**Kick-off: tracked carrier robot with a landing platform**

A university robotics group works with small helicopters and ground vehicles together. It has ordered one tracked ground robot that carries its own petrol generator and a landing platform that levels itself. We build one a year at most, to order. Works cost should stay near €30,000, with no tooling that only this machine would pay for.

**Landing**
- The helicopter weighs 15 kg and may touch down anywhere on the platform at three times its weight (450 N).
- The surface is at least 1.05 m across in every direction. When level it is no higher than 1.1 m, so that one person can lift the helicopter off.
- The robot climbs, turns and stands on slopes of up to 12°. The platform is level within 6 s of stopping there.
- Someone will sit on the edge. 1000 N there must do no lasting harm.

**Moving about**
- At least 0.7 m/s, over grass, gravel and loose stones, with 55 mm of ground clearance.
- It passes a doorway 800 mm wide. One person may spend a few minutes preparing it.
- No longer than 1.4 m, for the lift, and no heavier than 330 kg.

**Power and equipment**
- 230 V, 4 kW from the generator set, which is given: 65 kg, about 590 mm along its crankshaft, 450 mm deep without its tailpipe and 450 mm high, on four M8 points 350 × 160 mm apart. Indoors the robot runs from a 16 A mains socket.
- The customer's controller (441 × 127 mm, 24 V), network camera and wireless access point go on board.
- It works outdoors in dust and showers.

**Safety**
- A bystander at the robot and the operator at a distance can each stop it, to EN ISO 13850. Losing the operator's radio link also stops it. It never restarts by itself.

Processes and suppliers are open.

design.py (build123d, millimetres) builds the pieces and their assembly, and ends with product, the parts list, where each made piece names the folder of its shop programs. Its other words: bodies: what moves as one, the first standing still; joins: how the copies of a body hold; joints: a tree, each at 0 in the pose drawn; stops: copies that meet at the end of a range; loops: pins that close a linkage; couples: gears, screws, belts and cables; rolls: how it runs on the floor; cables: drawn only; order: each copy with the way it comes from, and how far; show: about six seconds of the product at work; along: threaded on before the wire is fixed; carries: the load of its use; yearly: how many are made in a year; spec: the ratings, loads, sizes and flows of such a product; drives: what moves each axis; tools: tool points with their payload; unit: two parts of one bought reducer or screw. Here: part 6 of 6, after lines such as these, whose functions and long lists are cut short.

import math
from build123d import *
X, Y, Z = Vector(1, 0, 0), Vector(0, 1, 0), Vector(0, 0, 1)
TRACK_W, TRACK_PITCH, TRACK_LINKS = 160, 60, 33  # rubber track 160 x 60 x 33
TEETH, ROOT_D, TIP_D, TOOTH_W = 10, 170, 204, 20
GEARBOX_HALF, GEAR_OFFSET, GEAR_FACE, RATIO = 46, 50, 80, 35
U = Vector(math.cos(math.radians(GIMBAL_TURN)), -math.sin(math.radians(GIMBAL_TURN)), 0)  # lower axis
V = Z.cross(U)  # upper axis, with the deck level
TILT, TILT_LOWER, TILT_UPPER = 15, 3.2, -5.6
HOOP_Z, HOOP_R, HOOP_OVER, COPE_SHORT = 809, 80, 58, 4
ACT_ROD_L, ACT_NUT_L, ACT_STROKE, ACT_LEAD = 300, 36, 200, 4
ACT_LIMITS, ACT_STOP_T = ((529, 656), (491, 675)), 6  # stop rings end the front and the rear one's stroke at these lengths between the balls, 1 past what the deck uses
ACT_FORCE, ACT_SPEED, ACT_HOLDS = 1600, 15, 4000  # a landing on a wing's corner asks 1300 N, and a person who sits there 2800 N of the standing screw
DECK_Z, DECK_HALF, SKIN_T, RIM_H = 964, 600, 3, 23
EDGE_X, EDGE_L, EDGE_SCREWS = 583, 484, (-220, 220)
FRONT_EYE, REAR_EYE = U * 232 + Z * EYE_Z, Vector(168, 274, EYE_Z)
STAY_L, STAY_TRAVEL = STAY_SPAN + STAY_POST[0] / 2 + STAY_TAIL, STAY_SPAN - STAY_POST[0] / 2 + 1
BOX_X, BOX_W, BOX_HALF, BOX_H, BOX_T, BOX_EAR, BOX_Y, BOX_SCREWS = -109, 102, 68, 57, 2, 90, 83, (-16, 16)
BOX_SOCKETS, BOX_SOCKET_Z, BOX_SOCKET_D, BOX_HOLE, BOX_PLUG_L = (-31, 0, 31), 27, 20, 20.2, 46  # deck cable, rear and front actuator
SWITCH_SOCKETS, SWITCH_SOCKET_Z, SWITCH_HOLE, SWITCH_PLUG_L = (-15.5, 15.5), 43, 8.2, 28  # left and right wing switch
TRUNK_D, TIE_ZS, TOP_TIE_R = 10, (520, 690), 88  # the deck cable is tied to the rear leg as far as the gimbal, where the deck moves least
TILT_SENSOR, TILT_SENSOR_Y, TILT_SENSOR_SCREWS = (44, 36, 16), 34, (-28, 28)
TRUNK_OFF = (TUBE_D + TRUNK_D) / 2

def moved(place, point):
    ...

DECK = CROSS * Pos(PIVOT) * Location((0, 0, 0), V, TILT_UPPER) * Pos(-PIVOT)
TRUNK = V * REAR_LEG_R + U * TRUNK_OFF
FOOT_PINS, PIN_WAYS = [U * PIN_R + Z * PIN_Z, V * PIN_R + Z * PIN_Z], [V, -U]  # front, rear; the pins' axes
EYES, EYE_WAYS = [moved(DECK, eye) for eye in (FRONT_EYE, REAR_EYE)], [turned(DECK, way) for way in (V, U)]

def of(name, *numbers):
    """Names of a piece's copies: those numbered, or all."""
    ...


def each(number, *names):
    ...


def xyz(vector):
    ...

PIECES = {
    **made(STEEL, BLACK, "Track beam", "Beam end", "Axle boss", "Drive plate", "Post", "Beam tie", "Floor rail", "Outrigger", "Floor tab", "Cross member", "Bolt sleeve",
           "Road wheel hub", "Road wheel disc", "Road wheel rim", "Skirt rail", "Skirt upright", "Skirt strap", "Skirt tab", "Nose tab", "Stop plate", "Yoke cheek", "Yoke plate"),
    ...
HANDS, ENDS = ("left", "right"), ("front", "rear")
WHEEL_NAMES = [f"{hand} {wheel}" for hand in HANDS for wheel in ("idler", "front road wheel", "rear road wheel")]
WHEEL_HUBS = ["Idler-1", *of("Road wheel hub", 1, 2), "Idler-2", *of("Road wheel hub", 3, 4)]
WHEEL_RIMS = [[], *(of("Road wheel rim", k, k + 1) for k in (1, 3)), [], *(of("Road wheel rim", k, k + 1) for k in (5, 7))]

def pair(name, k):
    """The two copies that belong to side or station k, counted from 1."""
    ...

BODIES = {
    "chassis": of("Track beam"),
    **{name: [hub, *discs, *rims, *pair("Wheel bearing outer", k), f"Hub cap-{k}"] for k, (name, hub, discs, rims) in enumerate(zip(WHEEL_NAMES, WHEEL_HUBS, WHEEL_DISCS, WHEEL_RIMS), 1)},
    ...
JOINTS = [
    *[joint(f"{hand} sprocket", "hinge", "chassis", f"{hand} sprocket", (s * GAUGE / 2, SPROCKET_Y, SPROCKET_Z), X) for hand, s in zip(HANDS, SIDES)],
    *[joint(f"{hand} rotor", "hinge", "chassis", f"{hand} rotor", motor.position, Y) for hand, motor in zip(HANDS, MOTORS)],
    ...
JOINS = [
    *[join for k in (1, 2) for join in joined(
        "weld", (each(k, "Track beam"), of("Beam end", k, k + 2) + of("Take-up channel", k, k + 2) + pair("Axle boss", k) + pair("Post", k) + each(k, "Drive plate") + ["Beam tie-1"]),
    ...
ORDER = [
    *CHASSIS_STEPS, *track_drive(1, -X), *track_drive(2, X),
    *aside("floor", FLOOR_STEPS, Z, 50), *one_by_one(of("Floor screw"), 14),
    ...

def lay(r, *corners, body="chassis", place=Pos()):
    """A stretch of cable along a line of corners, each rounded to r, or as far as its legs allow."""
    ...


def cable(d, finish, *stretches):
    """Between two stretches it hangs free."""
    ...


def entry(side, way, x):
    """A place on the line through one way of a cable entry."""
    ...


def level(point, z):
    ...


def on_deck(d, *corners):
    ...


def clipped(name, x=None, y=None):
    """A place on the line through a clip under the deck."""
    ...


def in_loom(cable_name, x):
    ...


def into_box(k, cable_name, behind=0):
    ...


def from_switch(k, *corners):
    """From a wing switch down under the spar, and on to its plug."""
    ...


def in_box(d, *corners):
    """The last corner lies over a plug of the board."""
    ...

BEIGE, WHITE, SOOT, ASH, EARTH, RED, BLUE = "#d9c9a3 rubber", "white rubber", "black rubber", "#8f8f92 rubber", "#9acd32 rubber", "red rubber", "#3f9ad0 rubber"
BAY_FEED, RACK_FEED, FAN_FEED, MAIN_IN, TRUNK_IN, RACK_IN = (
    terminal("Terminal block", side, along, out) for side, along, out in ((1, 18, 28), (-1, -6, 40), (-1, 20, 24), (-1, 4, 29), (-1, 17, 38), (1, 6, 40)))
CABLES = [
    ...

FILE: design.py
    cable(TRUNK_D, ASH, lay(32, TRUNK_IN, level(TRUNK_IN, 500), (-86, 410, 460), (-86, 410, 367), (-86, 490, 367), (150, 490, 367), entry(1, 3, 200), entry(1, 3, 286), (286, 404, 400), (284, 300, 470), (230, 170, 450),
                            level(TRUNK, 440), level(TRUNK, TIE_ZS[1]))[:-1],
          lay(HOOP_R, level(TRUNK, TIE_ZS[1]), level(TRUNK, HOOP_Z), V * (TOP_TIE_R - 4) + U * TRUNK_OFF + Z * HOOP_Z), lay(32, (82, 20, 826), (93, 6, 852)),
          on_deck(TRUNK_D, clipped("trunk", y=2) - Z * 42, clipped("trunk", y=2), clipped("trunk", y=100), in_loom("trunk", clipped("trunk").X) - Z * 8, in_loom("trunk", 36), in_loom("trunk", -46), *into_box(0, "trunk", 22))[1:]),
    from_switch(0), from_switch(1, clipped("loom start", 170) - Y * 3, clipped("loom start", 110) - Y * 3, in_loom("switch", 60), in_loom("switch", -56)),
    *[in_box(3, (x, BOX_HALF - 7, SWITCH_SOCKET_Z), (x, -10, SWITCH_SOCKET_Z), (plug, -52, SWITCH_SOCKET_Z)) for x, plug in zip(SWITCH_SOCKETS, (-7.5, 6.5))],
    *[in_box(5, (x, BOX_HALF - 10, BOX_SOCKET_Z), (x, 26, BOX_SOCKET_Z), (*plug, BOX_SOCKET_Z + 1)) for x, plug in zip(BOX_SOCKETS, ((-30, -34), (-3, -8), (21, -8)))],
    in_box(3, (TILT_SENSOR[0] / 2, TILT_SENSOR_Y + 12, 10), (40, TILT_SENSOR_Y + 12, 12), (36, -42, 30)),
]

MOTOR_TORQUE, MOTOR_RPM, GEAR_EFFICIENCY, TORQUE_LIMIT = 3.2, 3000, 0.9, 130  # the servo drives hold the peak to the gearbox's rating; the tracks slip at about that torque
LANDING, PERSON = 450, 1000  # newtons: a 15 kg helicopter landing at 3 g; someone who sits on the deck's edge
LEVER_ARMS = (REAR_EYE.dot(V), FRONT_EYE.dot(U))  # of the lower and the upper axis


def driven(angle):
    return {"left sprocket": angle, "right sprocket": angle, "roll": TRACK_PITCH * TEETH * angle / 360}


def tilted(lower, upper):
    """The deck's two angles from level."""
    return {"deck lower axis": lower - TILT_LOWER, "deck upper axis": upper - TILT_UPPER}


product = {
    "name": "Tracked generator robot with a self-levelling landing deck",
    "yearly": 1,
    "pieces": PIECES,
    "bodies": BODIES,
    "joins": JOINS,
    "joints": JOINTS,
    "stops": [{"joint": f"{hand} wing", "at": 90, "between": each(k, "Stay post", "Wing post")} for k, hand in enumerate(HANDS, 1)]
             + [{"joint": f"{hand} stay", "at": end, "between": each(k, "Stay bar", "Stay screw")} for k, hand in enumerate(HANDS, 1) for end in (0, STAY_TRAVEL)]
             + [{"joint": f"{end} stroke", "at": round(length - (eye - pin).length, 2), "between": [f"Actuator rod-{k}", stop]}
                for k, end, eye, pin, limits in zip((1, 2), ENDS, EYES, FOOT_PINS, ACT_LIMITS) for length, stop in zip(limits, pair("Actuator stop", k))],
    "loops": [{"between": [f"{end} actuator", "deck"], "type": "ball", "at": xyz(eye), "axis": xyz(way)} for end, eye, way in zip(ENDS, EYES, EYE_WAYS)],
    "couples": [
        *[{"follows": f"{hand} rotor", "drive": f"{hand} sprocket", "ratio": RATIO, "between": each(k, "Gearbox input", "Gearbox output"), "unit": True} for k, hand in enumerate(HANDS, 1)],
        *[{"follows": name, "drive": f"{HANDS[k // 3]} sprocket", "between": [(rims or [hub])[-1], f"Sprocket-{k // 3 + 1}"], "belt": f"Track-{k // 3 + 1}"}
          for k, (name, hub, rims) in enumerate(zip(WHEEL_NAMES, WHEEL_HUBS, WHEEL_RIMS))],
        *[{"follows": f"{end} screw", "drive": f"{end} stroke", "ratio": 360 / ACT_LEAD, "between": each(k, "Actuator screw", "Actuator rod"), "unit": True} for k, end in enumerate(ENDS, 1)]],
    "drives": [
        # The deck's actuators have no brake: their screws lock themselves
        *[{"joint": f"{hand} sprocket", "by": each(k, "Motor stator", "Motor rotor"), "rated": round(MOTOR_TORQUE * RATIO * GEAR_EFFICIENCY), "peak": TORQUE_LIMIT, "speed": round(MOTOR_RPM * 6 / RATIO), "brake": True}
          for k, hand in enumerate(HANDS, 1)],
        *[{"joint": f"deck {axis} axis", "by": each(k, "Actuator tube", "Actuator rod"), "rated": round(ACT_FORCE * arm / 1000), "peak": round(1.4 * ACT_FORCE * arm / 1000),
           "speed": round(math.degrees(ACT_SPEED / arm), 1), "brake": True} for axis, k, arm in zip(("lower", "upper"), (2, 1), LEVER_ARMS)]],
    "tools": [{"on": "Deck skin-1", "at": xyz(moved(DECK, Z * DECK_Z)), "payload_kg": 15}],
    "carries": [{"on": of("Deck skin"), "newtons": LANDING}],
    "cables": CABLES,
    "order": ORDER,
    "rolls": {"along": [0, -1, 0], "wheels": []},  # no wheel meets the floor: the sprockets drive it along on its tracks
    "show": [
        {"move": {**driven(360), **tilted(0, 0)}, "seconds": 1.6},
        {"move": tilted(12, 0), "seconds": 1},
        {"move": tilted(-12, 0), "seconds": 1.4},
        {"move": tilted(0, 12), "seconds": 1.2},
        {"move": {**driven(0), **tilted(TILT_LOWER, TILT_UPPER)}, "seconds": 1.6}],
    "spec": {"grams": 294000, "volts": 230, "watts": 4000,  # the mass is an estimate
             "loads": [{"on": f"Wing skin-{k}", "newtons": newtons, "way": [0, 0, -1], "at": xyz(moved(DECK, (s * EDGE_X, y, DECK_Z)))}
                       for k, s, y, newtons in ((2, 1, 0, LANDING), (1, -1, EDGE_SCREWS[1], LANDING), (1, -1, EDGE_SCREWS[1], PERSON))]},
}
